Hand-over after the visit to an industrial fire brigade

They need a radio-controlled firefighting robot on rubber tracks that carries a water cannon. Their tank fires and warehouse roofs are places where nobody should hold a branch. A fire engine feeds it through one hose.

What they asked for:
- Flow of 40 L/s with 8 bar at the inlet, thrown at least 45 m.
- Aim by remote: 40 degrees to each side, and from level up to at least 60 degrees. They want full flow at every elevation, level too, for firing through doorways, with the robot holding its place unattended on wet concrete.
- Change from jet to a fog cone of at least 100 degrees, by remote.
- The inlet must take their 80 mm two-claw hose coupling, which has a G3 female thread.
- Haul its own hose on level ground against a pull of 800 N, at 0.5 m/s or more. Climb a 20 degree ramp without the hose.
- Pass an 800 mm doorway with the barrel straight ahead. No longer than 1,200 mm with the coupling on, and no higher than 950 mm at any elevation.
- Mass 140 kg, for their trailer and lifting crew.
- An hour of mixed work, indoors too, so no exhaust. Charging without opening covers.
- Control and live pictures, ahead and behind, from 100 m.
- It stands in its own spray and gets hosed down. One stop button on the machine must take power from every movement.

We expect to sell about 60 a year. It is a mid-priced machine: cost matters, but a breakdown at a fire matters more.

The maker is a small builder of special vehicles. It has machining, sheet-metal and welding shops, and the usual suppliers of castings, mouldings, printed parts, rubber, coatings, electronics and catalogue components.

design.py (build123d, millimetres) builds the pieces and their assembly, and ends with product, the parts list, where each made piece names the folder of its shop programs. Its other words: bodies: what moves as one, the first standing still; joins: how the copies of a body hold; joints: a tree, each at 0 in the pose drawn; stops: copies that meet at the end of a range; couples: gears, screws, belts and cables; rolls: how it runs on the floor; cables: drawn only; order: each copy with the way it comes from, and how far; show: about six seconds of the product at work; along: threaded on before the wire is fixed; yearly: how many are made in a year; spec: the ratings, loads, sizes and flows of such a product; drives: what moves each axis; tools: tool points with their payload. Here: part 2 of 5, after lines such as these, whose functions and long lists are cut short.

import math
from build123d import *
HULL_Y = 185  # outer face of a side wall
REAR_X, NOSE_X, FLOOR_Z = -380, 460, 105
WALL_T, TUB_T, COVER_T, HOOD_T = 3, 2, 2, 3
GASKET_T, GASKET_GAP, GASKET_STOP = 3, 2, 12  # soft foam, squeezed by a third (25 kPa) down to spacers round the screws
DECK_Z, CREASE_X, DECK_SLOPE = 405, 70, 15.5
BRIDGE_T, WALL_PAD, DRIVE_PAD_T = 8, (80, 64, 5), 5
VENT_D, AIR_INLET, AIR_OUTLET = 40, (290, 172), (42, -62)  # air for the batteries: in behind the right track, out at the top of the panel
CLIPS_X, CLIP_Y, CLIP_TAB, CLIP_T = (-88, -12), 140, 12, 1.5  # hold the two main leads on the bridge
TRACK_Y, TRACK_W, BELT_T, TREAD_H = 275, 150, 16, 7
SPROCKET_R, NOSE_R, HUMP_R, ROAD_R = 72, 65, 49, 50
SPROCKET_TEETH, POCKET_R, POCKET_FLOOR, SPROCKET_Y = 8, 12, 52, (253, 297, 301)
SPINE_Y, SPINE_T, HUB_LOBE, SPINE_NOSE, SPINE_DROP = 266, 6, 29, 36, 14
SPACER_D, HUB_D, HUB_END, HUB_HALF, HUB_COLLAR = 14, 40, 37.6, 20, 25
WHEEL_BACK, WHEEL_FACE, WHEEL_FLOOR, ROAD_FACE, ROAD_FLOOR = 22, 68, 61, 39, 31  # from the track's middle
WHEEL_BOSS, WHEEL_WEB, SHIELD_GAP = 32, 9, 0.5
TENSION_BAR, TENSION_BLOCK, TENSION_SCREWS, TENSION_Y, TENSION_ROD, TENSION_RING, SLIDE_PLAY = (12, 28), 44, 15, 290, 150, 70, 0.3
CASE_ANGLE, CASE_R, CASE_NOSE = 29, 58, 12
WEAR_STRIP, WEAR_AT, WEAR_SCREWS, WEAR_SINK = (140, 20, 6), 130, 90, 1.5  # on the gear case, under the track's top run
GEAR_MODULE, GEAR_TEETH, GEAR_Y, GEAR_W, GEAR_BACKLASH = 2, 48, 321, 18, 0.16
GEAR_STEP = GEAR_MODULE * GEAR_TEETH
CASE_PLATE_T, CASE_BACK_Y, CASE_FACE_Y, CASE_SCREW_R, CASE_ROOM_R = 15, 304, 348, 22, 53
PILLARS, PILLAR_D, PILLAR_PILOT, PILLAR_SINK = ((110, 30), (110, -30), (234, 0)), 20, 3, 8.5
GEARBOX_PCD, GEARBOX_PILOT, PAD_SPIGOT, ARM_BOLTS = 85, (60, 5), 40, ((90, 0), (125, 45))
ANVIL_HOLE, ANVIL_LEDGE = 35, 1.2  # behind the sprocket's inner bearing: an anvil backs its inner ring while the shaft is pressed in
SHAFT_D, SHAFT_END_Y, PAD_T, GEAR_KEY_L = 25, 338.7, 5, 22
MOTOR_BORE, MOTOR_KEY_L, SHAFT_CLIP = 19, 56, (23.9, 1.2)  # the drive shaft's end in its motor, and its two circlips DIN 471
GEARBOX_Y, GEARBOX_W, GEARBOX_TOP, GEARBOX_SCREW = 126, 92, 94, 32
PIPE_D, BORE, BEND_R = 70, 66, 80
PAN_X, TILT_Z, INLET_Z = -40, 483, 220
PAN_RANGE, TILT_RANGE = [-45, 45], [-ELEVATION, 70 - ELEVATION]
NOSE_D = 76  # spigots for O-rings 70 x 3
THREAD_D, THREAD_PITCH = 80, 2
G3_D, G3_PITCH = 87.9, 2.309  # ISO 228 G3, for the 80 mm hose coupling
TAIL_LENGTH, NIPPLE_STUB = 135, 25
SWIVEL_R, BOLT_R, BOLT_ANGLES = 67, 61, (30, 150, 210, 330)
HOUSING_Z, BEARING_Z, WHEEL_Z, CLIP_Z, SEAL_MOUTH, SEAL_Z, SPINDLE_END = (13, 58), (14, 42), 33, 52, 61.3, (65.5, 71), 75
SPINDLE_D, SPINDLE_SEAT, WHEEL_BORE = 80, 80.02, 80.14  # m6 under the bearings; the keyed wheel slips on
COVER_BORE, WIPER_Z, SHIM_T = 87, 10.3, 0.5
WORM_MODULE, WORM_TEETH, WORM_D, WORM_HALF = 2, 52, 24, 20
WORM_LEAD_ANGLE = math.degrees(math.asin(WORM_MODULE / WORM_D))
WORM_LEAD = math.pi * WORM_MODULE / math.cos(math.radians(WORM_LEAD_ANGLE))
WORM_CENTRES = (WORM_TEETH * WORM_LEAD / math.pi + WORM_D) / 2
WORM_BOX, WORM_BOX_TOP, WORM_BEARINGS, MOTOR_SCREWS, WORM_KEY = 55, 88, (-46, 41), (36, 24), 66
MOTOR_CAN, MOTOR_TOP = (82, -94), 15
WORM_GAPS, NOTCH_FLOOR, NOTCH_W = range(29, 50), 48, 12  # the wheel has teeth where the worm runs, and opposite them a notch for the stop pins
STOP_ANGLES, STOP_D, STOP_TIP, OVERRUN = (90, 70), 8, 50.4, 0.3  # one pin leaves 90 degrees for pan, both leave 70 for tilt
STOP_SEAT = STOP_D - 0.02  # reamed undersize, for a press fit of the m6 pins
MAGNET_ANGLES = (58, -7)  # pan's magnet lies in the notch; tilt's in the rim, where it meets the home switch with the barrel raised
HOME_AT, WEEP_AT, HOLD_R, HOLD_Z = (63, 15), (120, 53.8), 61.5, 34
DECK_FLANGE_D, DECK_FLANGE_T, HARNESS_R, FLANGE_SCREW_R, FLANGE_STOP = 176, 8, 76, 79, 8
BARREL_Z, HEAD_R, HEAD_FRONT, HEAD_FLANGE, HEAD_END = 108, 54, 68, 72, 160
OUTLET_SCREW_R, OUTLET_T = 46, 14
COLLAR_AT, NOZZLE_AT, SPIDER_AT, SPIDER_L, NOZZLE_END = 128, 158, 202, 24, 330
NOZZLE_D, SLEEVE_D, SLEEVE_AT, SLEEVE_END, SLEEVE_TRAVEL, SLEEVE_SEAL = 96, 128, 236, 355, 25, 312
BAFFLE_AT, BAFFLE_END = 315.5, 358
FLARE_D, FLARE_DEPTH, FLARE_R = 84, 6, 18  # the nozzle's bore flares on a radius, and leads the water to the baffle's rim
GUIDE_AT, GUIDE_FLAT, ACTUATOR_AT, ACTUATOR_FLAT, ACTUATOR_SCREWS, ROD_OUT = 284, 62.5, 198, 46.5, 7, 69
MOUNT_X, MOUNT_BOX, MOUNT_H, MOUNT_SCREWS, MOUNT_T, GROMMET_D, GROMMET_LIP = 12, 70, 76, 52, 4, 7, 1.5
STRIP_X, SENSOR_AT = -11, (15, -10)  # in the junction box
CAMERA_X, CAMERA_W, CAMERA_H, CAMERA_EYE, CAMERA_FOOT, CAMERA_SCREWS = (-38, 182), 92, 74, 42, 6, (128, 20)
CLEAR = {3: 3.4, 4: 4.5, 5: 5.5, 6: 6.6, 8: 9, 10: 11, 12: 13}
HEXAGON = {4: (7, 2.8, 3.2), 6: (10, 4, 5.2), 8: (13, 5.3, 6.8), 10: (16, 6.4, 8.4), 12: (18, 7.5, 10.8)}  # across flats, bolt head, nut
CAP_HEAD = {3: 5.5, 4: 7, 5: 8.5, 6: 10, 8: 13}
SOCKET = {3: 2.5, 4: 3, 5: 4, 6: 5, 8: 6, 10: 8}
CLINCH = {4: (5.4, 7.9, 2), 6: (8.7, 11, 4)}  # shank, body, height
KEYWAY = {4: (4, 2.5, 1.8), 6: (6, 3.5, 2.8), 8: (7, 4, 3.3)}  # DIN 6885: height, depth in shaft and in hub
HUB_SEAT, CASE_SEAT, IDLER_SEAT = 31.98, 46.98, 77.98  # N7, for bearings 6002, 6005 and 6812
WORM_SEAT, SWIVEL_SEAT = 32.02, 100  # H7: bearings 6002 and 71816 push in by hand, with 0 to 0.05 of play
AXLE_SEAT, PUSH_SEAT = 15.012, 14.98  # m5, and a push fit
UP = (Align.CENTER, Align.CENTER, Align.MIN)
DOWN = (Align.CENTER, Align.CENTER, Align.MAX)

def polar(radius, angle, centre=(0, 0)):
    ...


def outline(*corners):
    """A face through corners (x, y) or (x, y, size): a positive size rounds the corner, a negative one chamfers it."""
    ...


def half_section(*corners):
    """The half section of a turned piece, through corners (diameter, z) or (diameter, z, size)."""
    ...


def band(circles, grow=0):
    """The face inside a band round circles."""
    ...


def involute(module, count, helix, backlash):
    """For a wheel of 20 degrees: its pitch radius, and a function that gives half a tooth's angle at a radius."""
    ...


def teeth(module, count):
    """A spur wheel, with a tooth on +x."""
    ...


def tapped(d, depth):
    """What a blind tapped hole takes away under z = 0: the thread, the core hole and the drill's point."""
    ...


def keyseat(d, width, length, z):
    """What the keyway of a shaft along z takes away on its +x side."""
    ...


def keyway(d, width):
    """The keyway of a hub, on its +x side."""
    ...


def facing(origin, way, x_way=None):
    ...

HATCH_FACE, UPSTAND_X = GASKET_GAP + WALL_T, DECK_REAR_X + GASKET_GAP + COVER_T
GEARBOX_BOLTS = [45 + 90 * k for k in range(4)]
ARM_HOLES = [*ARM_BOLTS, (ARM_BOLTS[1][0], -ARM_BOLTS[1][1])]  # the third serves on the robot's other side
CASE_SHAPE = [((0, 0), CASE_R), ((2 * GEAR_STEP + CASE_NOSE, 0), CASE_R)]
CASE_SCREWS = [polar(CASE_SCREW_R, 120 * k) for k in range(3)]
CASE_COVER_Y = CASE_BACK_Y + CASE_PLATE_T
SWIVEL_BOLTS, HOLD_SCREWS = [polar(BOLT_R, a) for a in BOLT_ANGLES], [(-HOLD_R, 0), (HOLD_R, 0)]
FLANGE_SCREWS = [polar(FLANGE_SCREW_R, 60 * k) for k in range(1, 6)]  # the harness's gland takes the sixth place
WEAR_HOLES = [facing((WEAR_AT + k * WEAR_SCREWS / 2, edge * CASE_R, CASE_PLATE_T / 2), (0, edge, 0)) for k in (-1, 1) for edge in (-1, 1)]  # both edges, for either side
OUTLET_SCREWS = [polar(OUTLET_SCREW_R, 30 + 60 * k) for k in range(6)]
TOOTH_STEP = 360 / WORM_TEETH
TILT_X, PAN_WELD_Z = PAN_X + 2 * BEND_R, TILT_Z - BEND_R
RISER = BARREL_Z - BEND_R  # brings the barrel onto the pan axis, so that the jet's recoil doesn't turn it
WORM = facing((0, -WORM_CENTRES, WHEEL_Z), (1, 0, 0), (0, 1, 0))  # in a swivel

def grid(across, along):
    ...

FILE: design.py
def stud_cap(d, recess):
    """The boss under a frame screw's countersunk head, ISO 10642 M10."""
    face = [(d - 12, 7), (d - 12, 7 + recess)] if recess else []
    with BuildPart() as cap:
        revolve(half_section((CLEAR[10], 0), (d, 0, -0.4), (d, 7 + recess, -1.2), *face[::-1], (22.4, 7), (CLEAR[10], 1.3)), Axis.Z)
    return cap.part


def make_small_cap():
    return stud_cap(36, 0)


def make_large_cap():
    return stud_cap(56, 2)


def make_wheel_hub():  # two bearings 6002, and M40 x 1.5 for a KM8 nut
    end, seat = HUB_HALF, HUB_HALF - 9
    with BuildPart() as hub:
        revolve(half_section((HUB_SEAT, -end, -0.4), (2 * HUB_COLLAR, -end, -0.6), (2 * HUB_COLLAR, -9, -0.4), (HUB_D, -9), (HUB_D, 8), (HUB_END, 9.2), (HUB_END, end, -0.5),
                             (HUB_SEAT, end, -0.4), (HUB_SEAT, seat), (28, seat), (28, -seat), (HUB_SEAT, -seat)), Axis.Z)
    return hub.part


def axle(end):
    """Its ends lie flush with the discs, so that the screws tighten on steel."""
    seat = HUB_HALF - 9
    with BuildPart() as shaft:
        revolve(half_section((0, -end), (AXLE_SEAT, -end, -0.6), (AXLE_SEAT, -seat), (19, -seat), (19, seat), (AXLE_SEAT, seat), (AXLE_SEAT, end, -0.6), (0, end)), Axis.Z)
        with Locations(Pos(0, 0, end), Rot(180, 0, 0) * Pos(0, 0, end)):
            add(tapped(10, 18), mode=Mode.SUBTRACT)
    return shaft.part


def make_long_axle():
    return axle(WHEEL_FLOOR)


def make_short_axle():
    return axle(ROAD_FLOOR)


NOSE_DISC, HUMP_DISC, ROAD_DISC = (NOSE_R, 11, WHEEL_FACE, WHEEL_FLOOR), (HUMP_R, 9, WHEEL_FACE, WHEEL_FLOOR), (ROAD_R, 8, ROAD_FACE, ROAD_FLOOR)


def disc_blank(radius, rim, face, floor):
    d, dish = 2 * radius, 2 * (radius - rim)
    shield = [(20, HUB_HALF + SHIELD_GAP), (WHEEL_BOSS, HUB_HALF + SHIELD_GAP), (WHEEL_BOSS, WHEEL_BACK)]  # keeps grit and jets off the bearing's seal
    return half_section((15.1, HUB_HALF), (20, HUB_HALF), *shield, (d, WHEEL_BACK, -1), (d, face, 3), (dish, face), (dish - 6, floor), (15.1, floor))


def wheel_disc(radius, rim, face, floor):
    with BuildPart() as disc:
        revolve(disc_blank(radius, rim, face, floor), Axis.Z)
        if floor - WHEEL_WEB > WHEEL_BACK:  # hollow from behind
            with BuildSketch(Plane.XY.offset(WHEEL_BACK)):
                Circle(radius - rim)
                Circle(WHEEL_BOSS / 2, mode=Mode.SUBTRACT)
            extrude(amount=floor - WHEEL_WEB - WHEEL_BACK, mode=Mode.SUBTRACT)
    return disc.part


def make_nose_wheel():
    return wheel_disc(*NOSE_DISC)


def make_hump_roller():
    return wheel_disc(*HUMP_DISC)


def make_road_wheel():
    return wheel_disc(*ROAD_DISC)


ROD_Z = TENSION_Y - SPINE_Y - SPINE_T  # above the spine's outer face


def make_tension_block():  # two nuts clamp the tension rod to it
    thickness, height = TENSION_BAR
    with BuildPart() as block:
        Box(thickness, TENSION_BLOCK, height, align=UP)
        with Locations(*[Pos(0, k * TENSION_SCREWS) * Rot(180, 0, 0) for k in (-1, 1)]):
            add(tapped(6, 16), mode=Mode.SUBTRACT)
        with Locations(facing((0, 0, ROD_Z), (1, 0, 0))):
            Hole(CLEAR[8] / 2)
    return block.part


RING_Z, RING_THREAD, RING_ROD = SPINE_T - 9 + SLIDE_PLAY, 10.5, facing((-TENSION_RING / 2, 0, TENSION_Y - TRACK_Y), (-1, 0, 0))


def make_tension_ring():  # in a hub's frame: it bottoms on the hub's end, so that the hub slides in its slot, and the rod's tip locks it
    top = HUB_HALF + 3
    with BuildPart() as collar:
        revolve(half_section((HUB_D, RING_Z), (TENSION_RING, RING_Z, -0.6), (TENSION_RING, top, -1), (WHEEL_BOSS + 1.5, top), (WHEEL_BOSS + 1.5, HUB_HALF), (38.4, HUB_HALF),
                             (38.4, RING_THREAD), (HUB_D, RING_THREAD)), Axis.Z)
        with Locations(RING_ROD):
            Cylinder(4, TENSION_RING / 2, align=DOWN, mode=Mode.SUBTRACT)  # M8
    return collar.part


def pillar_seats():
    """What a plate's pilots for the pillars take away under z = 0, and the screws' counterbores from its other face."""
    seat = half_section((0, 0), (PILLAR_D, 0), (PILLAR_D, -PILLAR_PILOT), (CLEAR[8], -PILLAR_PILOT), (CLEAR[8], PILLAR_SINK - CASE_PLATE_T), (14, PILLAR_SINK - CASE_PLATE_T),
                        (14, -CASE_PLATE_T), (0, -CASE_PLATE_T))
    return [Pos(*at) * Solid.revolve(seat, 360, Axis.Z) for at in PILLARS]


def make_tail_arm():  # carries the inner bearings 6005 of both shafts; a plug closes the sprocket's seat from behind
    with BuildPart() as arm:
        extrude(band(CASE_SHAPE), amount=CASE_PLATE_T)
        with Locations((0, 0, CASE_PLATE_T)):
            CounterBoreHole(PAD_SPIGOT / 2, CASE_SEAT / 2, 12, CASE_PLATE_T - ANVIL_LEDGE)
            Hole(ANVIL_HOLE / 2)
            add(pillar_seats(), mode=Mode.SUBTRACT)
        with Locations((2 * GEAR_STEP, 0, CASE_PLATE_T)):
            CounterBoreHole(PAD_SPIGOT / 2, CASE_SEAT / 2, 12)
        with Locations(*[polar(GEARBOX_PCD / 2, a, (2 * GEAR_STEP, 0)) for a in GEARBOX_BOLTS]):
            Hole(CLEAR[8] / 2)
        with Locations(*ARM_HOLES):
            Hole(5)  # M10
        with Locations(*WEAR_HOLES):
            add(tapped(4, 9), mode=Mode.SUBTRACT)
    return arm.part


def make_case_back():  # carries their outer bearings, and closes the gear case
    with BuildPart() as back:
        extrude(band(CASE_SHAPE), amount=CASE_PLATE_T)
        with Locations(Rot(180, 0, 0), Pos(2 * GEAR_STEP, 0) * Rot(180, 0, 0)):
            CounterBoreHole(20, CASE_SEAT / 2, 12)
        add([Rot(180, 0, 0) * seat for seat in pillar_seats()], mode=Mode.SUBTRACT)
        with Locations((GEAR_STEP, 0, CASE_PLATE_T)):
            Cylinder(10, 4, align=DOWN, mode=Mode.SUBTRACT)
            with Locations(*CASE_SCREWS):
                Hole(3)  # M6
        with Locations(*WEAR_HOLES):
            add(tapped(4, 9), mode=Mode.SUBTRACT)
    return back.part


def wear_outline():
    """It lies flush with one face of its plate, and reaches past the other under the track."""
    length, width, _ = WEAR_STRIP
    near, far = -CASE_PLATE_T / 2, width - CASE_PLATE_T / 2
    return outline((-length / 2, near, 4), (length / 2, near, 4), (length / 2, far, 4), (-length / 2, far, 4))


WEAR_SINK_D = 2.24 * 4 + 2 * WEAR_SINK  # ISO 10642 M4, sunk below the face that wears


def make_wear_strip():  # a slack track slides on it, 6 above the gear case
    with BuildPart() as strip:
        extrude(wear_outline(), amount=WEAR_STRIP[2])
        chamfer(strip.edges().group_by(Axis.Z)[-1], 1)
        with Locations(*[(k * WEAR_SCREWS / 2, 0, WEAR_STRIP[2]) for k in (-1, 1)]):
            CounterSinkHole(CLEAR[4] / 2, WEAR_SINK_D / 2, counter_sink_angle=90)
    return strip.part


def make_case_cover():
    depth = CASE_FACE_Y - CASE_COVER_Y
    with BuildPart() as cover:
        extrude(band(CASE_SHAPE), amount=depth)
        chamfer(cover.edges().group_by(Axis.Z)[-1], 1.5)
        extrude(band(CASE_SHAPE, CASE_ROOM_R - CASE_R), amount=depth - 5, mode=Mode.SUBTRACT)
        with Locations((0, 0), (2 * GEAR_STEP, 0)):
            Hole(12.5)
        with Locations((GEAR_STEP, 0, depth - 3)):
            Cylinder(10, 2, align=DOWN, mode=Mode.SUBTRACT)
            with Locations(*CASE_SCREWS):
                Hole(CLEAR[6] / 2)
    return cover.part


PILLAR_Y = HULL_Y + CASE_PLATE_T - PILLAR_PILOT


def make_case_pillar():  # its ends sit in pilots that are bored with the bearing seats, and so bring these into line
    d, length = PILLAR_D - 0.04, CASE_BACK_Y + PILLAR_PILOT - PILLAR_Y
    with BuildPart() as pillar:
        revolve(half_section((0, 0), (d, 0, -0.5), (d, length, -0.5), (0, length)), Axis.Z)
        with Locations(Rot(180, 0, 0), Pos(0, 0, length)):
            add(tapped(8, 19), mode=Mode.SUBTRACT)
    return pillar.part


def make_idler_post():  # seat for a 6812 bearing and its circlip
    top = CASE_FACE_Y - CASE_COVER_Y - 5
    with BuildPart() as post:
        revolve(half_section((0, -3), (19.9, -3, -0.5), (19.9, 0), (66, 0, -0.5), (66, 6), (60, 6), (60, 16), (57, 16), (57, 18.15), (60, 18.15), (60, top, -0.8),
                             (19.9, top), (19.9, top + 1.6, -0.5), (0, top + 1.6)), Axis.Z)
        with Locations(*CASE_SCREWS):
            Hole(CLEAR[6] / 2)
    return post.part


def make_idler_gear():
    with BuildPart() as gear:
        extrude(teeth(GEAR_MODULE, GEAR_TEETH), amount=GEAR_W)
        revolve(half_section((0, 0), (73, 0), (73, 4), (IDLER_SEAT, 4), (IDLER_SEAT, GEAR_W - 0.6), (79.2, GEAR_W), (0, GEAR_W)), Axis.Z, mode=Mode.SUBTRACT)
    return gear.part


GEAR_HOLES = [polar(30, 30 + 60 * k) for k in range(6)]
GEAR_HUB = GEAR_Y - CASE_BACK_Y - 12


def make_drive_gear():
    with BuildPart() as gear:
        extrude(teeth(GEAR_MODULE, GEAR_TEETH), amount=GEAR_W)
        revolve(half_section((0, 0), (36, 0), (36, 1 - GEAR_HUB), (31, 1 - GEAR_HUB), (31, -GEAR_HUB), (0, -GEAR_HUB)), Axis.Z)
        Hole(SHAFT_D / 2)
        extrude([Rot(0, 0, turn) * keyway(SHAFT_D, 8) for turn in (0, 180)], amount=GEAR_W, both=True, mode=Mode.SUBTRACT)
        with Locations(*GEAR_HOLES):
            Hole(9)
    return gear.part


GEAR_KEY = (SHAFT_END_Y + GEAR_Y - GEAR_HUB) / 2
GEAR_SEAT, SPROCKET_KEY, MOTOR_KEY = (GEAR_KEY_L + 10, GEAR_KEY + 1), 279, GEARBOX_Y
INNER_BEARING_Y = HULL_Y + CASE_PLATE_T - 12


def gear_seat():
    """What a shaft's end loses: two keyseats that run out, for square-ended keys (73 MPa at the peak torque), and the end screw's hole."""
    return [*[Rot(0, 0, turn) * keyseat(SHAFT_D, 8, *GEAR_SEAT) for turn in (0, 180)], Pos(0, 0, SHAFT_END_Y) * tapped(8, 17)]


SHAFT_CLIPS = (HULL_Y + CASE_PLATE_T, CASE_BACK_Y - SHAFT_CLIP[1])  # against the inner rings, in the open between tail arm and case back


def make_drive_shaft():  # with the case cover off and its circlips opened it draws out, and its motor key passes seal and bearings
    start, step, (groove, clip) = GEARBOX_Y - 40, GEARBOX_Y + 40, SHAFT_CLIP
    grooves = [corner for y in (SHAFT_CLIPS[0], SHAFT_CLIPS[1] - 0.1) for corner in ((SHAFT_D, y), (groove, y), (groove, y + clip + 0.1), (SHAFT_D, y + clip + 0.1))]
    with BuildPart() as shaft:
        revolve(half_section((0, start), (MOTOR_BORE, start, -1), (MOTOR_BORE, step), (SHAFT_D, step, -1.2), *grooves, (SHAFT_D, SHAFT_END_Y, -0.6), (0, SHAFT_END_Y)), Axis.Z)
        add([keyseat(MOTOR_BORE, 6, MOTOR_KEY_L, MOTOR_KEY), *gear_seat()], mode=Mode.SUBTRACT)
    return shaft.part


def make_sprocket_shaft():
    seat = SHAFT_D + 0.012  # k6
    with BuildPart() as shaft:
        revolve(half_section((0, INNER_BEARING_Y), (seat, INNER_BEARING_Y, -0.8), (seat, SPROCKET_Y[2]), (32, SPROCKET_Y[2]), (32, CASE_BACK_Y), (seat, CASE_BACK_Y),
                             (seat, SHAFT_END_Y, -0.6), (0, SHAFT_END_Y)), Axis.Z)
        add([keyseat(SHAFT_D, 8, 40, SPROCKET_KEY), *gear_seat()], mode=Mode.SUBTRACT)
    return shaft.part


SPROCKET_HOLES = [polar(37, 360 * (k + 0.5) / SPROCKET_TEETH) for k in range(SPROCKET_TEETH)]


def sprocket_blank():
    start, _, end = SPROCKET_Y
    return half_section((SHAFT_D, start, -0.6), (2 * SPROCKET_R, start, -1), (2 * SPROCKET_R, end, -1), (SHAFT_D, end, -0.6))


def sprocket_pocket():
    return band([((POCKET_FLOOR + POCKET_R, 0), POCKET_R), ((SPROCKET_R + 4, 0), POCKET_R)])


def make_sprocket():
    start, flange, end = SPROCKET_Y
    with BuildPart() as sprocket:
        revolve(sprocket_blank(), Axis.Z)
        with BuildSketch(Plane.XY.offset(start)):
            with PolarLocations(0, SPROCKET_TEETH):
                add(sprocket_pocket())
        extrude(amount=flange - start, mode=Mode.SUBTRACT)
        with BuildSketch(Plane.XY.offset(start)):
            add(keyway(SHAFT_D, 8))
            with Locations(*SPROCKET_HOLES):
                Circle(10)
        extrude(amount=end - start, mode=Mode.SUBTRACT)
    return sprocket.part


def make_sprocket_drum():
    start, end, d = HULL_Y + CASE_PLATE_T, SPROCKET_Y[0], 2 * SPROCKET_R
    with BuildPart() as drum:
        revolve(half_section((SHAFT_D + 0.1, start), (32, start), (32, start + 6), (d, start + 6, -2), (d, end, -2), (d - 26, end), (d - 26, start + 26), (SHAFT_D + 0.1, start + 26)), Axis.Z)
    return drum.part


def make_seal_pad():  # holds a 25 x 40 x 7 shaft seal; its spigots centre it, and the gear motor, on the tail arm's bore
    (pilot, deep), spigot, end = GEARBOX_PILOT, PAD_SPIGOT - 0.04, PAD_T + DRIVE_PAD_T + WALL_T + 2.5
    with BuildPart() as pad:
        revolve(half_section((40, -deep, -0.6), (pilot - 0.04, -deep, -0.6), (pilot - 0.04, 0), (104, 0, -0.5), (104, PAD_T, -0.5), (spigot, PAD_T), (spigot, end, -0.6), (28, end),
                             (28, 7.5 - deep), (40, 7.5 - deep)), Axis.Z)
        with Locations(*[polar(GEARBOX_PCD / 2, a) for a in GEARBOX_BOLTS]):
            Hole(CLEAR[8] / 2)
    return pad.part


# ---------------------------------------------------------------- Waterway and swivels

def ring_groove(d, z, play=0.1):
    """The corners of the groove that squeezes a 3 mm O-ring by a fifth, in a spigot that fits a bore of d."""
    return [(d - play, z - 2), (d - 4.8, z - 2), (d - 4.8, z + 2), (d - play, z + 2)]


def threaded_spigot(z):
    """A pipe end with M80 x 2 that ends at z, and a nose with an O-ring groove 20 beyond it."""
    return [(THREAD_D, z - 1.5), (THREAD_D - 3, z), (NOSE_D - 0.1, z), *ring_groove(NOSE_D, z + 13), (NOSE_D - 0.1, z + 20, -0.8), (BORE, z + 20)]


def threaded_socket(z, depth):
    """The bore that takes it, from its floor out to the mouth at z."""
    return [(BORE, z + depth), (NOSE_D, z + depth), (NOSE_D, z + 33), (77.8, z + 30), (THREAD_D + 0.5, z + 30), (THREAD_D + 0.5, z + 26), (THREAD_D, z + 26),
            (THREAD_D, z + 3), (THREAD_D + 0.5, z + 3), (THREAD_D + 0.5, z)]


def seal_bore(floor):
    """The bore in which a spindle's nose turns, from its floor out to just short of the circlip."""
    return [(BORE, floor), (NOSE_D, floor), (NOSE_D, SEAL_MOUTH + math.sqrt(3)), (NOSE_D + 2, SEAL_MOUTH), (82, SEAL_MOUTH), (82, HOUSING_Z[1] - 3)]


def make_tail_nipple():  # z = 0 bears on the hatch's sealing ring
    with BuildPart() as nipple:
        revolve(half_section((BORE, -NIPPLE_STUB), (PIPE_D, -NIPPLE_STUB), (PIPE_D, -10), (98, -10, -1), (98, 0, -0.5), (THREAD_D, 0), *threaded_spigot(HATCH_FACE + 24)), Axis.Z)
    return nipple.part


def make_tail_fitting():
    end = TAIL_LENGTH + 22
    with BuildPart() as fitting:
        revolve(half_section((96, 0, -1), (96, TAIL_LENGTH, -1), (84, TAIL_LENGTH), (84, TAIL_LENGTH + 5), (G3_D, TAIL_LENGTH + 5), (G3_D, end, -1.8), (BORE, end),
                             *threaded_socket(0, 45)), Axis.Z)
    return fitting.part


INLET_TUBE = PAN_X - BEND_R - REAR_X - NIPPLE_STUB


def pipe(length):
    with BuildPart() as tube:
        with BuildSketch():
            Circle(PIPE_D / 2)
            Circle(BORE / 2, mode=Mode.SUBTRACT)
        extrude(amount=length)
    return tube.part


def make_inlet_tube():
    return pipe(INLET_TUBE)


def make_riser_tube():
    return pipe(RISER)


def make_inlet_socket():
    under, end = HOUSING_Z[1] + BRIDGE_T, PAN_WELD_Z - INLET_Z - BEND_R
    with BuildPart() as socket:
        revolve(half_section((95.9, HOUSING_Z[1] - 3, -0.6), (95.9, under), (2 * SWIVEL_R + 2, under, -0.5), (2 * SWIVEL_R + 2, under + 10, -0.5), (86, under + 10), (86, under + 18),
                             (PIPE_D, under + 26), (PIPE_D, end), (BORE, end), *seal_bore(SPINDLE_END + 1)), Axis.Z)
        with Locations(*[(x, y, under) for x, y in SWIVEL_BOLTS]):
            Hole(3)  # M6
        with Locations(*[(x, y, under) for x, y in HOLD_SCREWS]):
            Hole(2)  # M4
    return socket.part


def make_spindle():  # seat for two 71816 bearings and a DIN 471 circlip
    seat, shoulder, collar, play = SPINDLE_SEAT, SEAL_MOUTH - 0.5, COVER_BORE - 0.4, 0.3
    wiper = [(collar, WIPER_Z - 1.35), (COVER_BORE - 3.4, WIPER_Z - 1.35), (COVER_BORE - 3.4, WIPER_Z + 1.35), (collar, WIPER_Z + 1.35)]  # a 2 mm O-ring keeps spray off the bearings
    with BuildPart() as spindle:
        revolve(half_section((BORE, 0), (PIPE_D, 0), (PIPE_D, 7), (collar, 7, -0.4), *wiper, (collar, BEARING_Z[0]), (seat, BEARING_Z[0]), (seat, CLIP_Z), (76.5, CLIP_Z),
                             (76.5, CLIP_Z + 2.65), (seat, CLIP_Z + 2.65), (seat, shoulder, -0.6), (NOSE_D - play, shoulder), *ring_groove(NOSE_D, SEAL_Z[0], play),
                             *ring_groove(NOSE_D, SEAL_Z[1], play), (NOSE_D - play, SPINDLE_END, -0.8), (BORE, SPINDLE_END)), Axis.Z)
        add(keyseat(SPINDLE_D, 6, 14, WHEEL_Z), mode=Mode.SUBTRACT)
    return spindle.part


WHEEL_D, WHEEL_FACE_W, WHEEL_HUB_W, WHEEL_HUB_D, WHEEL_BACKLASH = 109, 14, 18, 89, 0.3
THROAT_R, GAP_R = WORM_D / 2 - WORM_MODULE, WORM_D / 2 + 3  # the gaps curve a little less than the worm, which eases their ends
GAP_CENTRE = WORM_CENTRES - WORM_D / 2 + GAP_R
PAN_MAGNET, TILT_MAGNET = [Rot(0, 0, angle) * facing((radius, 0, 0), (1, 0, 0)) for angle, radius in zip(MAGNET_ANGLES, (NOTCH_FLOOR, WHEEL_D / 2))]
MAGNET_DEPTH = 3.6


def wheel_blank():
    with BuildPart() as blank:
        Cylinder(WHEEL_D / 2, WHEEL_FACE_W)
        Torus(WORM_CENTRES, THROAT_R, mode=Mode.SUBTRACT)
        Cylinder(WHEEL_HUB_D / 2, WHEEL_HUB_W)
        Hole(WHEEL_BORE / 2)
    return blank.part


def wheel_notch():
    """Its ends meet the side of a stop pin squarely, just beyond the range."""
    middle, half = STOP_ANGLES[0], PAN_RANGE[1] + OVERRUN
    apex = polar(-STOP_D / 2 / math.sin(math.radians(half)), middle)
    with BuildSketch() as notch:
        Circle(NOTCH_FLOOR + NOTCH_W)
        Circle(NOTCH_FLOOR, mode=Mode.SUBTRACT)
        add(outline(apex, *[polar(2 * NOTCH_FLOOR, middle + turn, apex) for turn in (-half, 0, half)]), mode=Mode.INTERSECT)
        fillet(notch.vertices(), 3)
    return notch.sketch


def wheel_flank(side):
    """One side of a gap, in the gap's frame, from its round root outward."""
    pitch, half = involute(WORM_MODULE, WORM_TEETH, WORM_LEAD_ANGLE, WHEEL_BACKLASH)
    return Edge.make_three_point_arc(*[polar(r, side * (TOOTH_STEP / 2 - half(r)), (-GAP_CENTRE, 0)) for r in (pitch - 1.1 * WORM_MODULE, pitch, pitch + 1.5 * WORM_MODULE)])


def wheel_gap(k):
    """The frame of gap k: it leans by the worm's lead angle, and curves round this frame's y axis."""
    return Rot(0, 0, (k + 0.5) * TOOTH_STEP) * Rot(-WORM_LEAD_ANGLE, 0, 0) * Pos(GAP_CENTRE, 0)


def make_worm_wheel():  # throated: each gap wraps round the worm, so that the flanks bear along a line
    low, high = wheel_flank(-1), wheel_flank(1)
    section = Face(Wire([low, high, Edge.make_tangent_arc(low @ 0, -(low % 0), high @ 0), Edge.make_line(low @ 1, high @ 1)]))
    gap = Solid.revolve(section.rotate(Axis.Y, -50), 100, Axis.Y)
    with BuildPart() as wheel:
        add(wheel_blank())
        add([wheel_gap(k) * gap for k in WORM_GAPS], mode=Mode.SUBTRACT)
        extrude(wheel_notch(), amount=WHEEL_FACE_W, both=True, mode=Mode.SUBTRACT)
        extrude(keyway(SPINDLE_D, 6), amount=WHEEL_HUB_W, both=True, mode=Mode.SUBTRACT)
        with Locations(PAN_MAGNET, TILT_MAGNET):
            Cylinder(3.05, MAGNET_DEPTH, align=DOWN, mode=Mode.SUBTRACT)
    return wheel.part


WORM_ROOT, WORM_TIP = WORM_D - 2.5 * WORM_MODULE, WORM_D + 2 * WORM_MODULE
WORM_FLOOR = WORM_LEAD / 2 - 2.5 * WORM_MODULE * math.tan(math.radians(20))  # width of the groove's floor


def worm_blank(stock=0):
    """stock is left on the journals for grinding."""
    (far, near), (push, seat, drive) = WORM_BEARINGS, [d + stock for d in (PUSH_SEAT, AXLE_SEAT, 12)]
    return half_section((0, far), (push, far, -0.6), (push, far + 9), (18.4, far + 9), (18.4, -WORM_HALF - 2), (WORM_TIP, -WORM_HALF + 2), (WORM_TIP, WORM_HALF - 2), (18.4, WORM_HALF + 2),
                        (18.4, near), (seat, near), (seat, near + 9, -0.5), (drive, near + 9), (drive, WORM_KEY + 12, -0.6), (0, WORM_KEY + 12))


def make_worm():  # single start, right hand, self-locking; hardened and polished
    mouth = WORM_FLOOR / 2 + (WORM_TIP - WORM_ROOT + 1) / 2 * math.tan(math.radians(20))
    section = half_section((WORM_ROOT, -WORM_FLOOR / 2), (WORM_TIP + 1, -mouth), (WORM_TIP + 1, mouth), (WORM_ROOT, WORM_FLOOR / 2))
    groove = Solid.sweep(section, Wire([Edge.make_helix(WORM_LEAD, WORM_LEAD, WORM_D / 2)]), is_frenet=True)
    with BuildPart() as worm:
        revolve(worm_blank(), Axis.Z)
        add(keyseat(12, 4, 16, WORM_KEY), mode=Mode.SUBTRACT)
        for turn in range(-4, 4):
            add(Pos(0, 0, turn * WORM_LEAD) * groove, mode=Mode.SUBTRACT)
    return worm.part


def radial(angle, radius, z):
    return Rot(0, 0, angle) * facing((radius, 0, z), (1, 0, 0))


HOME_SEAT = facing((*HOME_AT, WHEEL_Z), (1, 0, 0))

def make_swivel_housing():
    low, high = HOUSING_Z
    with BuildPart() as housing:
        with BuildSketch(Plane.XY.offset(low)) as shape:
            Circle(SWIVEL_R)
            add(outline((-WORM_BOX, 0), (-WORM_BOX, -WORM_BOX_TOP, 12), (WORM_BOX, -WORM_BOX_TOP), (WORM_BOX, 0)))
            fillet(shape.vertices().filter_by(lambda v: -45 < v.Y < -30), 9)
        extrude(amount=high - low)
        revolve(half_section((0, low), (110, low), (110, BEARING_Z[1]), (SWIVEL_SEAT, BEARING_Z[1], -0.6), (SWIVEL_SEAT, CLIP_Z), (96, CLIP_Z), (96, high), (0, high)), Axis.Z, mode=Mode.SUBTRACT)
        with Locations(*[(x, y, low) for x, y in SWIVEL_BOLTS]):
            Hole(CLEAR[6] / 2)
        with Locations(WORM * Pos(0, 0, WORM_BOX)):  # the worm's bore, for two bearings 6002
            Cylinder(WORM_SEAT / 2, WORM_BOX - WORM_BEARINGS[0], align=DOWN, mode=Mode.SUBTRACT)
            Cylinder(12.5, WORM_BOX - WORM_BEARINGS[0] + 2, align=DOWN, mode=Mode.SUBTRACT)
            with Locations(*grid(*MOTOR_SCREWS)):
                add(tapped(5, 11), mode=Mode.SUBTRACT)
        with Locations(*[Pos(x, y, low) * Rot(180, 0, 0) for x, y in HOLD_SCREWS]):  # screws that keep the pan housing on the bridge while the monitor is out
            CounterBoreHole(CLEAR[4] / 2, 3.75, HOLD_Z - low)
        with Locations(*[radial(angle, SWIVEL_R, WHEEL_Z) for angle in STOP_ANGLES]):  # stop pins
            Cylinder(STOP_SEAT / 2, 16, align=DOWN, mode=Mode.SUBTRACT)
        with Locations(radial(WEEP_AT[0], SWIVEL_R, WEEP_AT[1])):  # lets out what passes the seals, ahead of the bearings
            Cylinder(1.25, 22, align=DOWN, mode=Mode.SUBTRACT)
        with Locations(HOME_SEAT):  # home switch, M8 x 1
            Cylinder(7, 6, align=UP, mode=Mode.SUBTRACT)
            Cylinder(4, 14, align=DOWN, mode=Mode.SUBTRACT)
    return housing.part


COVER_FACE = HOUSING_Z[0] - SHIM_T


def make_bearing_shim():  # laminated, and peeled by 0.025 at assembly until the bolted cover leaves the bearings no play and 0.025 of preload at most
    with BuildPart() as shim:
        with BuildSketch():
            Circle(SWIVEL_R)
            Circle(55.2, mode=Mode.SUBTRACT)
            with Locations(*SWIVEL_BOLTS):
                Circle(CLEAR[6] / 2, mode=Mode.SUBTRACT)
        extrude(amount=SHIM_T)
    return shim.part


def cover_spigot():
    """The inner side of a swivel cover: the face for its shim, its spigot and its bearing seat."""
    low, seat = HOUSING_Z[0], BEARING_Z[0]
    return [(2 * SWIVEL_R, COVER_FACE), (109.9, COVER_FACE), (109.9, low + 4), (106, low + 6), (106, seat + 10, -0.5), (SWIVEL_SEAT, seat + 10, -0.5), (SWIVEL_SEAT, seat), (95, seat), (95, low), (COVER_BORE, low, -0.5)]


def make_tilt_cover():
    with BuildPart() as cover:
        revolve(half_section((COVER_BORE, 6, -1), (2 * SWIVEL_R, 6, -1.5), *cover_spigot()), Axis.Z)
        with Locations(*SWIVEL_BOLTS):
            Hole(CLEAR[6] / 2)
    return cover.part


FLANGE_UNDER = PAN_WELD_Z - DECK_Z - GASKET_GAP
FLANGE_TOP = FLANGE_UNDER - DECK_FLANGE_T


def make_deck_flange():
    with BuildPart() as flange:
        revolve(half_section((COVER_BORE, FLANGE_TOP, -1), (DECK_FLANGE_D, FLANGE_TOP, -1.5), (DECK_FLANGE_D, FLANGE_UNDER), (2 * SWIVEL_R, FLANGE_UNDER), *cover_spigot()), Axis.Z)
        with Locations(*[Pos(x, y, FLANGE_TOP) * Rot(180, 0, 0) for x, y in SWIVEL_BOLTS]):
            CounterBoreHole(CLEAR[6] / 2, 5.5, 6.5)
        with Locations((HARNESS_R, 0)):
            Hole(8)  # M16 x 1.5
        with Locations(*FLANGE_SCREWS):  # these draw the top deck up against its gasket
            Hole(CLEAR[4] / 2)
    return flange.part


# ---------------------------------------------------------------- Head and nozzle

HEAD_CORNERS = [((HEAD_FRONT - 4, -HEAD_R + 4), 4), ((HEAD_FRONT - 4, HEAD_R - 4), 4)]
HEAD_SHAPE = [*HEAD_CORNERS, ((0, 0), HEAD_R), ((-28, -HEAD_R + 8), 8)]
HEAD_FLANGE_SHAPE = [*HEAD_CORNERS, ((0, 0), SWIVEL_R)]
HEAD_CAP, HEAD_CAP_H, HEAD_FLOOR, OUTLET_BORE, LEAD_IN, SENSOR_PORT = 84, 6, BARREL_Z + 34, 62, 1.2, 30  # the outlet stays 1 clear of the seal bore's floor
HEAD_OUTLET = facing((HEAD_FRONT, 0, BARREL_Z), (1, 0, 0), (0, 0, -1))
HEAD_TOP = facing((MOUNT_X, -HEAD_R, BARREL_Z), (0, -1, 0), (1, 0, 0))


def make_head():
    base = HOUSING_Z[1]
    with BuildPart() as head:
        extrude(Pos(0, 0, HEAD_FLANGE) * band(HEAD_SHAPE), amount=HEAD_END - HEAD_FLANGE)
        chamfer(head.edges().group_by(Axis.Z)[-1], 3)
        extrude(Pos(0, 0, base) * band(HEAD_FLANGE_SHAPE), amount=HEAD_FLANGE - base)
        revolve(half_section((0, HEAD_END), (HEAD_CAP, HEAD_END), (HEAD_CAP, HEAD_END + HEAD_CAP_H, -3), (0, HEAD_END + HEAD_CAP_H)), Axis.Z)
        with Locations((0, 0, base)):
            Cylinder(47.95, 3, align=DOWN)
        revolve(half_section((0, HEAD_FLOOR), (BORE, HEAD_FLOOR), *seal_bore(SPINDLE_END + 1), (0, base - 3)), Axis.Z, mode=Mode.SUBTRACT)
        with Locations(*[Pos(x, y, base) * Rot(180, 0, 0) for x, y in SWIVEL_BOLTS]):
            add(tapped(6, 16), mode=Mode.SUBTRACT)
        with Locations(HEAD_OUTLET):
            CounterBoreHole(OUTLET_BORE / 2, NOSE_D / 2, 12, HEAD_FRONT)
            Cone(NOSE_D / 2, NOSE_D / 2 + LEAD_IN, LEAD_IN * math.sqrt(3), align=DOWN, mode=Mode.SUBTRACT)  # eases the barrel's O-ring in at 30 degrees
            with Locations(*OUTLET_SCREWS):
                add(tapped(6, 13), mode=Mode.SUBTRACT)
        with Locations(HEAD_TOP):
            with Locations(*grid(MOUNT_SCREWS, MOUNT_SCREWS)):
                add(tapped(5, 11.5), mode=Mode.SUBTRACT)
            with Locations((STRIP_X, 0)):
                add(tapped(3, 9), mode=Mode.SUBTRACT)
            with Locations(SENSOR_AT):  # M12 x 1.5 port for the pressure sensor
                Cylinder(6, 13, align=DOWN, mode=Mode.SUBTRACT)
                Cylinder(5.25, SENSOR_PORT, align=DOWN, mode=Mode.SUBTRACT)
    return head.part


def make_barrel():
    face = HEAD_FRONT + OUTLET_T
    with BuildPart() as barrel:
        revolve(half_section((BORE, HEAD_FRONT - 11), (NOSE_D - 0.1, HEAD_FRONT - 11, -0.8), *ring_groove(NOSE_D, HEAD_FRONT - 6), (NOSE_D - 0.1, HEAD_FRONT), (112, HEAD_FRONT, -0.6),
                             (112, face, -1.5), (THREAD_D, face), *threaded_spigot(SPIDER_AT - 20)), Axis.Z)
        with Locations(*[(x, y, face) for x, y in OUTLET_SCREWS]):
            Hole(CLEAR[6] / 2)
    return barrel.part


COLLAR_D, COLLAR_NOTCH = 106, 6
COLLAR_NOTCHES = [polar(COLLAR_D / 2 + 2, 15 + 30 * k) for k in range(12)]


def make_lock_collar():
    with BuildPart() as collar:
        revolve(half_section((THREAD_D, COLLAR_AT), (COLLAR_D, COLLAR_AT, -1.5), (COLLAR_D, NOZZLE_AT, -1.5), (THREAD_D, NOZZLE_AT)), Axis.Z)
        with Locations(*[(x, y, COLLAR_AT) for x, y in COLLAR_NOTCHES]):
            Hole(COLLAR_NOTCH)
    return collar.part


GUIDE_SLOT, GUIDE_FLOOR, ACTUATOR_PAD = 6.2, 43.5, 22
ACTUATOR_HOLES = [facing((ACTUATOR_FLAT, k * ACTUATOR_SCREWS, ACTUATOR_AT), (1, 0, 0)) for k in (-1, 1)]


def make_nozzle_body():
    play = 0.2  # leaves 0.15 after hard anodising
    d = NOZZLE_D - play
    with BuildPart() as body:
        revolve(half_section((d, NOZZLE_AT, -1), *ring_groove(NOZZLE_D, SLEEVE_SEAL, play), (d, NOZZLE_END, -1), (FLARE_D, NOZZLE_END), (BORE, NOZZLE_END - FLARE_DEPTH, FLARE_R),
                             *threaded_socket(NOZZLE_AT, SPIDER_AT + SPIDER_L - NOZZLE_AT)), Axis.Z)
        with BuildSketch(Plane((GUIDE_FLOOR, 0, GUIDE_AT - SLEEVE_TRAVEL / 2), x_dir=(0, 0, 1), z_dir=(1, 0, 0))):  # ends the sleeve's travel
            SlotOverall(SLEEVE_TRAVEL + 6, GUIDE_SLOT)
        extrude(amount=10, mode=Mode.SUBTRACT)
        with Locations(facing((ACTUATOR_FLAT, 0, ACTUATOR_AT), (1, 0, 0), (0, 0, 1))):
            Box(ACTUATOR_PAD, 40, 10, align=UP, mode=Mode.SUBTRACT)
        with Locations(*ACTUATOR_HOLES):
            add(tapped(4, 5.5), mode=Mode.SUBTRACT)
    return body.part


def make_spray_sleeve():  # forward, its bore turns the water into a jet; drawn back, it frees a fog cone of 120 degrees
    with BuildPart() as sleeve:
        revolve(half_section((NOZZLE_D, SLEEVE_AT, -1), (104, SLEEVE_AT, -0.6), (SLEEVE_D - 4, SLEEVE_AT + 30), (SLEEVE_D - 4, SLEEVE_AT + 34), (SLEEVE_D, SLEEVE_AT + 36), (SLEEVE_D, SLEEVE_END, -2),
                             (NOZZLE_D, SLEEVE_END, -3)), Axis.Z)
        with Locations(facing((GUIDE_FLAT, 0, GUIDE_AT), (1, 0, 0), (0, 0, 1))):
            Box(ACTUATOR_PAD, 40, 10, align=UP, mode=Mode.SUBTRACT)
            Hole(3, GUIDE_FLAT - 40)  # M6
    return sleeve.part


def make_spider():  # stream straightener
    with BuildPart() as spider:
        with BuildSketch(mode=Mode.PRIVATE) as ways:
            Circle(BORE / 2)
            Circle(10, mode=Mode.SUBTRACT)
            Rectangle(BORE, 3, mode=Mode.SUBTRACT)
            Rectangle(3, BORE, mode=Mode.SUBTRACT)
            fillet(ways.vertices(), 4.5)
        Cylinder(NOSE_D / 2 - 0.1, SPIDER_L, align=UP)
        extrude(ways.sketch, amount=SPIDER_L, mode=Mode.SUBTRACT)
        Hole(5)  # M10
    return spider.part


STEM_AT, STEM_END = SPIDER_AT + SPIDER_L, BAFFLE_END + 10


def make_stem():
    with BuildPart() as stem:
        revolve(half_section((0, STEM_AT - 20), (10, STEM_AT - 20, -1), (10, STEM_AT - 3), (7.8, STEM_AT - 3), (7.8, STEM_AT), (18, STEM_AT, -0.5), (18, BAFFLE_AT, -0.5), (10, BAFFLE_AT),
                             (10, STEM_END, -1), (0, STEM_END)), Axis.Z)
    return stem.part


def make_baffle():  # leaves a ring gap of 4.6 mm at its rim, for 40 L/s with 8 bar at the inlet
    with BuildPart() as baffle:
        revolve(half_section((10.2, BAFFLE_AT), (18, BAFFLE_AT), (78, BAFFLE_AT + 18), (78, BAFFLE_END - 8, -2), (30, BAFFLE_END - 8), (26, BAFFLE_END), (10.2, BAFFLE_END)), Axis.Z)
    return baffle.part


MOUNT_GLANDS = {16: [facing((-MOUNT_BOX / 2, 0, 46), (-1, 0, 0))], 12: [facing((0, -MOUNT_BOX / 2, 46), (0, -1, 0)), facing((17, -MOUNT_BOX / 2, 62), (0, -1, 0))]}
MOUNT_MOTOR_HOLE = facing((MOUNT_BOX / 2, 10, -MOTOR_CAN[1] - HEAD_R), (1, 0, 0))
MOUNT_WALL, MOUNT_R = 4, 8


def make_junction_box():  # both ends are bedded in sealant
    with BuildPart() as box:
        with BuildSketch():
            RectangleRounded(MOUNT_BOX, MOUNT_BOX, MOUNT_R)
            RectangleRounded(MOUNT_BOX - 2 * MOUNT_WALL, MOUNT_BOX - 2 * MOUNT_WALL, MOUNT_R - MOUNT_WALL, mode=Mode.SUBTRACT)
        extrude(amount=MOUNT_H)
        for d, places in (*MOUNT_GLANDS.items(), (GROMMET_D, [MOUNT_MOTOR_HOLE])):  # M16 x 1.5, M12 x 1.5, and the motor's lead
            with Locations(*places):
                Cylinder(d / 2, MOUNT_WALL, align=DOWN, mode=Mode.SUBTRACT)
    return box.part


def make_camera_plate():
    half = MOUNT_BOX / 2
    with BuildPart() as plate:
        with BuildSketch():
            add(outline((MOUNT_X - half, -half, MOUNT_R), (CAMERA_SCREWS[0] + 16, -half, MOUNT_R), (CAMERA_SCREWS[0] + 16, half, MOUNT_R), (MOUNT_X - half, half, MOUNT_R)))
            with Locations((CAMERA_SCREWS[0], -CAMERA_SCREWS[1]), (CAMERA_SCREWS[0], CAMERA_SCREWS[1])):
                Circle(CLEAR[6] / 2, mode=Mode.SUBTRACT)
            with Locations((MOUNT_X, 0)):
                Circle(GROMMET_D / 2, mode=Mode.SUBTRACT)
                with Locations(*grid(MOUNT_SCREWS, MOUNT_SCREWS)):
                    Circle(CLEAR[5] / 2, mode=Mode.SUBTRACT)
        extrude(amount=MOUNT_T)
    return plate.part


# ---------------------------------------------------------------- Standard parts

def shank(d, length):
    return [(0, -length), (d, -length, -0.1 * d)]


def make_screw(standard, d, length):
    """ISO 4762, 7380, 7380-2, 10642 or 4017."""
    button = {4: 7.6, 5: 9.5, 6: 10.5, 8: 14, 10: 17.5}.get(d)
    with BuildPart() as screw:
        if standard == "ISO4017":
            revolve(half_section(*shank(d, length), (d, 0), (0, 0)), Axis.Z)
            add(hexagon(*HEXAGON[d][:2]))
            return screw.part
        if standard == "ISO4762":
            top, key, head = d, SOCKET[d], [(d, 0), (CAP_HEAD[d], 0), (CAP_HEAD[d], d, -0.08 * d)]
        elif standard == "ISO10642":
            top, key, head = 0, 0.6 * d, [(d, -0.62 * d), (2.24 * d, 0)]
        else:
            rim = [(2.19 * d, 0), (2.19 * d, 0.15 * d)] if standard == "ISO7380-2" else [(button, 0)]
            top, key, head = 0.55 * d, 0.62 * d, [(d, 0), *rim, (button, 0.15 * d), (0.8 * button, 0.44 * d, 0.5 * d), (0.42 * button, 0.55 * d)]
        revolve(half_section(*shank(d, length), *head, (0, top)), Axis.Z)
        with BuildSketch(Plane.XY.offset(top)):
            RegularPolygon(key / 2, 6, major_radius=False)
        extrude(amount=-0.38 * d, mode=Mode.SUBTRACT)
    return screw.part


def make_rod(d, length):
    with BuildPart() as rod:
        revolve(half_section(*shank(d, length), (d, 0), (0, 0)), Axis.Z)
    return rod.part


def hexagon(flats, height, bore=0):
    with BuildPart() as part:
        with BuildSketch():
            RegularPolygon(flats / 2, 6, major_radius=False)
        extrude(amount=height)
        revolve(half_section((bore, 0), (1.17 * flats, 0), (1.17 * flats, height - 0.05 * flats), (0.98 * flats, height), (bore, height)), Axis.Z, mode=Mode.INTERSECT)
    return part.part


def make_nut(d):
    return hexagon(HEXAGON[d][0], HEXAGON[d][2], d)


def make_nyloc_nut(d):
    flats, _, height = HEXAGON[d]
    top = height + max(0.3 * d, 1.8)
    with BuildPart() as nut:
        add(make_nut(d))
        revolve(half_section((d, height), (0.94 * flats, height), (0.8 * flats, top), (d, top)), Axis.Z)
    return nut.part


def make_dome_nut():
    with BuildPart() as nut:
        add(hexagon(16, 8, 10))
        revolve(half_section((10, 8), (15.2, 8), (15.2, 20, 7.5), (0, 20), (0, 12), (10, 12)), Axis.Z)
    return nut.part


def ring(bore, outside, height):
    with BuildPart() as part:
        revolve(half_section((bore, 0), (outside, 0), (outside, height), (bore, height)), Axis.Z)
    return part.part


def make_clinch_nut(d):
    neck, body, height = CLINCH[d]
    with BuildPart() as nut:
        revolve(half_section((d, -0.9), (neck, -0.9), (neck, 0), (body, 0), (body, height), (d, height)), Axis.Z)
    return nut.part


def make_clinch_stud(d, length):  # its flush head lies at z = 0
    with BuildPart() as stud:
        revolve(half_section((0, 0), (d, 0), (d, length, -0.1 * d), (0, length)), Axis.Z)
    return stud.part


def make_hub_nut():  # DIN 981 KM8
    with BuildPart() as nut:
        revolve(half_section((HUB_D, 0), (50, 0), (58, 2.3), (58, 9), (HUB_D, 9)), Axis.Z)
        with PolarLocations(29, 4):
            Box(5, 6, 20, mode=Mode.SUBTRACT)
    return nut.part


BEARINGS = {"6002": (15, 20.4, 32, 9), "6005": (25, 32, 47, 12), "6812": (60, 70.6, 78, 10), "71816": (80, 93.6, 100, 10)}  # bore, inner ring, outside, width


def make_bearing_ring(number, inner):
    bore, race, outside, width = BEARINGS[number]
    return ring(bore, race, width) if inner else ring(race + 0.2, outside, width)


def make_circlip(groove, width, thickness):  # DIN 471
    inner = groove / 2
    with BuildPart() as clip:
        with BuildSketch():
            with Locations((0, 0.2 * width)):
                Circle(inner + 0.8 * width)
            with Locations((0, -inner - 0.5 * width)):
                RectangleRounded(2.7 * width, width, 1)
            Circle(inner, mode=Mode.SUBTRACT)
            with Locations((0, -inner)):
                Rectangle(1.1 * width, 4 * width, mode=Mode.SUBTRACT)
            with Locations((-0.95 * width, -inner - 0.45 * width), (0.95 * width, -inner - 0.45 * width)):
                Circle(min(1.3, 0.3 * width), mode=Mode.SUBTRACT)
        extrude(amount=thickness)
    return clip.part


def make_key(width, length):
    with BuildPart() as key:
        with BuildSketch():
            SlotOverall(length, width)
        extrude(amount=KEYWAY[width][0])
    return key.part


def make_square_key(width, length):
    with BuildPart() as key:
        Box(length, width, KEYWAY[width][0], align=UP)
    return key.part


def make_dowel(d, length):
    with BuildPart() as dowel:
        revolve(half_section((0, 0), (d + 0.01, 0, -0.3), (d + 0.01, length, -0.3), (0, length)), Axis.Z)
    return dowel.part


def make_magnet():
    with BuildPart() as magnet:
        Cylinder(3, 3, align=UP)
    return magnet.part


def make_o_ring(bore, cord):
    with BuildPart() as seal:
        Torus((bore + cord) / 2, cord / 2)
    return seal.part


def make_shaft_seal():
    with BuildPart() as seal:
        revolve(half_section((28, 0), (40, 0, -0.5), (40, 7, -0.5), (36, 7), (36, 2), (29.5, 2), (29.5, 6.6), (28, 6.6), (SHAFT_D, 5), (28, 2), (SHAFT_D, 0.5)), Axis.Z)
    return seal.part


def make_gland(d):
    flats, height, bore = d + 3, {12: 22, 16: 25}[d], {12: 6.5, 16: 10}[d]
    with BuildPart() as gland:
        add(hexagon(flats, 3.5, bore))
        revolve(half_section((bore, -8), (d, -8), (d, 5.5), (1.12 * flats, 5.5), (1.12 * flats, height, 2.5), (bore, height)), Axis.Z)
    return gland.part


def make_plug(hole, head, wall):
    """A nylon hole plug: a flat head, and barbs behind a wall."""
    with BuildPart() as plug:
        revolve(half_section((0, 2), (head, 2, 1.5), (head, 0), (hole, 0), (hole, -wall), (hole + 0.6, -wall - 0.3), (hole - 0.6, -wall - 1.6), (hole - 2.4, -wall - 1.6), (hole - 2.4, 0.6), (0, 0.6)), Axis.Z)
    return plug.part


def make_drain_valve():  # a rubber duckbill: it opens to water from inside only
    with BuildPart() as valve:
        revolve(half_section((0, 14), (2, 14), (11, 2), (16, 2, 1), (16, 0), (12, 0), (12, -TUB_T), (14, -TUB_T), (12, -TUB_T - 1.5), (8, -TUB_T - 1.5), (8, 2), (0, 12.6)), Axis.Z)
    return valve.part


def make_breather():
    with BuildPart() as vent:
        revolve(half_section((6, -9), (12, -9), (12, 0), (22, 0), (22, 7, 2.5), (0, 7), (0, 4), (6, 4)), Axis.Z)
    return vent.part


def make_vent_plug():  # a stack under a rain cap, with 7 cm2 free all the way
    bore, stack, ceiling = 32, 6, 13.5
    with BuildPart() as vent:
        revolve(half_section((bore, -12), (VENT_D, -12, -0.8), (VENT_D, 0), (48, 0), (48, 2), (bore + 4, 2), (bore + 4, stack), (bore, stack)), Axis.Z)
        revolve(half_section((0, ceiling), (62, ceiling, 2), (62, 4), (65, 4), (65, ceiling + 1.5, 3.5), (0, ceiling + 1.5)), Axis.Z)
        with Locations((0, 0, 2)), PolarLocations(bore / 2 + 4, 4):
            Box(6, 2, ceiling - 2, align=UP)
    return vent.part


def make_cable_clip():  # the lead runs along x, and the screw stands at y = 0
    with BuildPart() as clip:
        with BuildSketch(Plane.YZ):
            add(outline((-5, 0), (CLIP_TAB, 0), (CLIP_TAB, CLIP_T), (-5, CLIP_T)))
            with Locations((CLIP_TAB, 3 + CLIP_T + 0.2)):
                Circle(3 + CLIP_T + 0.1)
                Circle(3, mode=Mode.SUBTRACT)
        extrude(amount=6, both=True)
        Hole(CLEAR[4] / 2)
    return clip.part


def make_grommet():  # for a 4 mm lead in a 7 mm hole
    with BuildPart() as grommet:
        revolve(half_section((4, GROMMET_LIP), (10, GROMMET_LIP, 0.7), (10, 0), (GROMMET_D, 0), (GROMMET_D, -MOUNT_WALL), (9, -MOUNT_WALL),
                             (GROMMET_D, -MOUNT_WALL - GROMMET_LIP), (4, -MOUNT_WALL - GROMMET_LIP)), Axis.Z)
    return grommet.part


def make_towing_eye():  # DIN 580 M12
    with BuildPart() as eye:
        with Locations(Location((0, 0, 26), (90, 0, 0))):
            Torus(21, 6)
        split(bisect_by=Plane.XY.offset(1))
        revolve(half_section(*shank(12, 20.5), (12, 0), (30, 0), (30, 4.5), (6, 10), (0, 10)), Axis.Z)
    return eye.part


def make_elbow():  # from the origin along z, and round toward x
    with BuildPart() as elbow:
        with BuildSketch():
            Circle(PIPE_D / 2)
            Circle(BORE / 2, mode=Mode.SUBTRACT)
        revolve(axis=Axis((BEND_R, 0, 0), (0, 1, 0)), revolution_arc=90)
    return elbow.part


# ---------------------------------------------------------------- Bought units

GEARBOX_HOLES = [(*polar(GEARBOX_PCD / 2, CASE_ANGLE + a), side) for a in GEARBOX_BOLTS for side in (-1, 1)]
TRACK_MOTOR_UP, TRACK_MOTOR_END, TRACK_MOTOR_LEAD = 48, 250, (149, -3, 0)


def make_track_motor():  # worm box, brushless motor and brake; the output turns about z
    half = GEARBOX_W / 2
    with BuildPart() as motor:
        extrude(outline((-60, -60, 14), (60, -60, 14), (60, GEARBOX_TOP, 6), (-60, GEARBOX_TOP, 6)), amount=half - 6, both=True)
        Cylinder(53, GEARBOX_W)
        with BuildSketch(Plane.YZ.offset(60)):
            with Locations((TRACK_MOTOR_UP, 0)):
                Circle(34)
        extrude(amount=20)
        with BuildSketch(Plane.YZ.offset(80)):
            with Locations((TRACK_MOTOR_UP, 0)):
                RectangleRounded(86, 86, 12)
        extrude(amount=TRACK_MOTOR_END - 122)
        with BuildSketch(Plane.YZ.offset(TRACK_MOTOR_END - 42)):
            with Locations((TRACK_MOTOR_UP, 0)):
                Circle(40)
        extrude(amount=42)
        with Locations(facing(TRACK_MOTOR_LEAD, (0, -1, 0))):  # lead outlet, underneath
            Cylinder(11, 8, align=DOWN)
        Hole(20.1)
        Cylinder(24.1, 30.2, mode=Mode.SUBTRACT)
        with Locations(*[facing((0, 0, side * half), (0, 0, side)) for side in (-1, 1)]):
            Cylinder(GEARBOX_PILOT[0] / 2, GEARBOX_PILOT[1] + 1, align=DOWN, mode=Mode.SUBTRACT)
        with Locations(*[facing((x, y, side * half), (0, 0, side)) for x, y, side in GEARBOX_HOLES]):
            Cylinder(4, 16, align=DOWN, mode=Mode.SUBTRACT)
        with Locations(*[facing((side * GEARBOX_SCREW, GEARBOX_TOP, 0), (0, 1, 0)) for side in (-1, 1)]):
            Cylinder(3, 15, align=DOWN, mode=Mode.SUBTRACT)
    return motor.part


def make_track_motor_output():
    with BuildPart() as sleeve:
        Cylinder(20, GEARBOX_W - 14)
        Cylinder(24, 30)
        Hole(MOTOR_BORE / 2)
        extrude(keyway(MOTOR_BORE, 6), amount=GEARBOX_W, both=True, mode=Mode.SUBTRACT)
    return sleeve.part


MOTOR_FRONT, MOTOR_END = 100, 160


def make_aiming_motor():  # in a swivel's frame
    with BuildPart() as motor:
        with BuildSketch(Plane.XY.offset(MOTOR_TOP)):
            add(outline((WORM_BOX, -42.5), (MOTOR_FRONT, -42.5, 3), (MOTOR_FRONT, MOTOR_CAN[1]), (WORM_BOX, MOTOR_CAN[1])))
            with Locations(MOTOR_CAN):
                Circle(32)
            add(outline((0, 0), (0, -WORM_BOX_TOP - 1), (WORM_BOX, -WORM_BOX_TOP - 1), (WORM_BOX, 0)), mode=Mode.SUBTRACT)
        extrude(amount=HOUSING_Z[1] - MOTOR_TOP)
        with Locations((*MOTOR_CAN, 0)):
            add(Solid.revolve(half_section((0, HOUSING_Z[1]), (61, HOUSING_Z[1]), (61, MOTOR_END - 16), (63, MOTOR_END - 16), (63, MOTOR_END, 6), (0, MOTOR_END)), 360, Axis.Z))
        with Locations(WORM * Pos(0, 0, WORM_BOX)):
            Cylinder(15.95, WORM_BOX - WORM_BEARINGS[1] - 9, align=DOWN)
            Cylinder(13, 10, align=DOWN, mode=Mode.SUBTRACT)
            Cylinder(10.1, 32, align=UP, mode=Mode.SUBTRACT)
            with Locations((0, 0, 16)):
                Cylinder(13.1, 8.2, mode=Mode.SUBTRACT)
            with Locations(*[(x, y, 60) for x, y in grid(*MOTOR_SCREWS)]):
                CounterBoreHole(CLEAR[5] / 2, 4.7, 24, 60)
    return motor.part


def make_aiming_motor_output():
    with BuildPart() as sleeve:
        Cylinder(10, 31, align=UP)
        with Locations((0, 0, 15.5)):
            Cylinder(13, 8)
        Hole(6)
        extrude(keyway(12, 4), amount=31, mode=Mode.SUBTRACT)
    return sleeve.part


def make_home_switch():
    with BuildPart() as switch:
        add(hexagon(11, 5))
        revolve(half_section((0, -8.5), (8, -8.5, -0.4), (8, 12, -1), (0, 12)), Axis.Z)
    return switch.part


def make_pressure_sensor():
    with BuildPart() as sensor:
        add(hexagon(22, 8))
        revolve(half_section((3, -11), (12, -11, -1), (12, 8), (20, 8), (20, 28, -2), (0, 28), (0, 2), (3, 2)), Axis.Z)
    return sensor.part


def make_spray_actuator():  # in the barrel's frame
    with BuildPart() as actuator:
        with Locations((ROD_OUT, 0, 0)):
            add(Solid.revolve(half_section((0, ACTUATOR_AT - 80), (28, ACTUATOR_AT - 80, 3), (28, ACTUATOR_AT - 10), (0, ACTUATOR_AT - 10)), 360, Axis.Z))
        extrude(Pos(0, 0, ACTUATOR_AT) * outline((ACTUATOR_FLAT, -11), (ROD_OUT + 13, -11, 1), (ROD_OUT + 13, 11, 1), (ACTUATOR_FLAT, 11)), amount=10, both=True)
        with Locations((ROD_OUT, 0, ACTUATOR_AT + 10)):
            Cylinder(4.05, 27 + SLEEVE_TRAVEL, align=DOWN, mode=Mode.SUBTRACT)
        with Locations(*ACTUATOR_HOLES):
            Cylinder(CLEAR[4] / 2, 40, align=UP, mode=Mode.SUBTRACT)
    return actuator.part


def make_spray_rod():
    with BuildPart() as rod:
        with Locations((ROD_OUT, 0, GUIDE_AT)):
            Cylinder(4, GUIDE_AT - ACTUATOR_AT + 15, align=DOWN)
        with Locations(facing((GUIDE_FLAT, 0, GUIDE_AT), (1, 0, 0))):
            Cylinder(8, 12, align=UP)
            Hole(3.05)
    return rod.part


def camera_section(grow):
    half = CAMERA_W / 2 + grow
    return Plane.YZ * outline((-half, -grow, 12 + grow), (half, -grow, 12 + grow), (half, CAMERA_H + grow, 30 + grow), (-half, CAMERA_H + grow, 30 + grow))
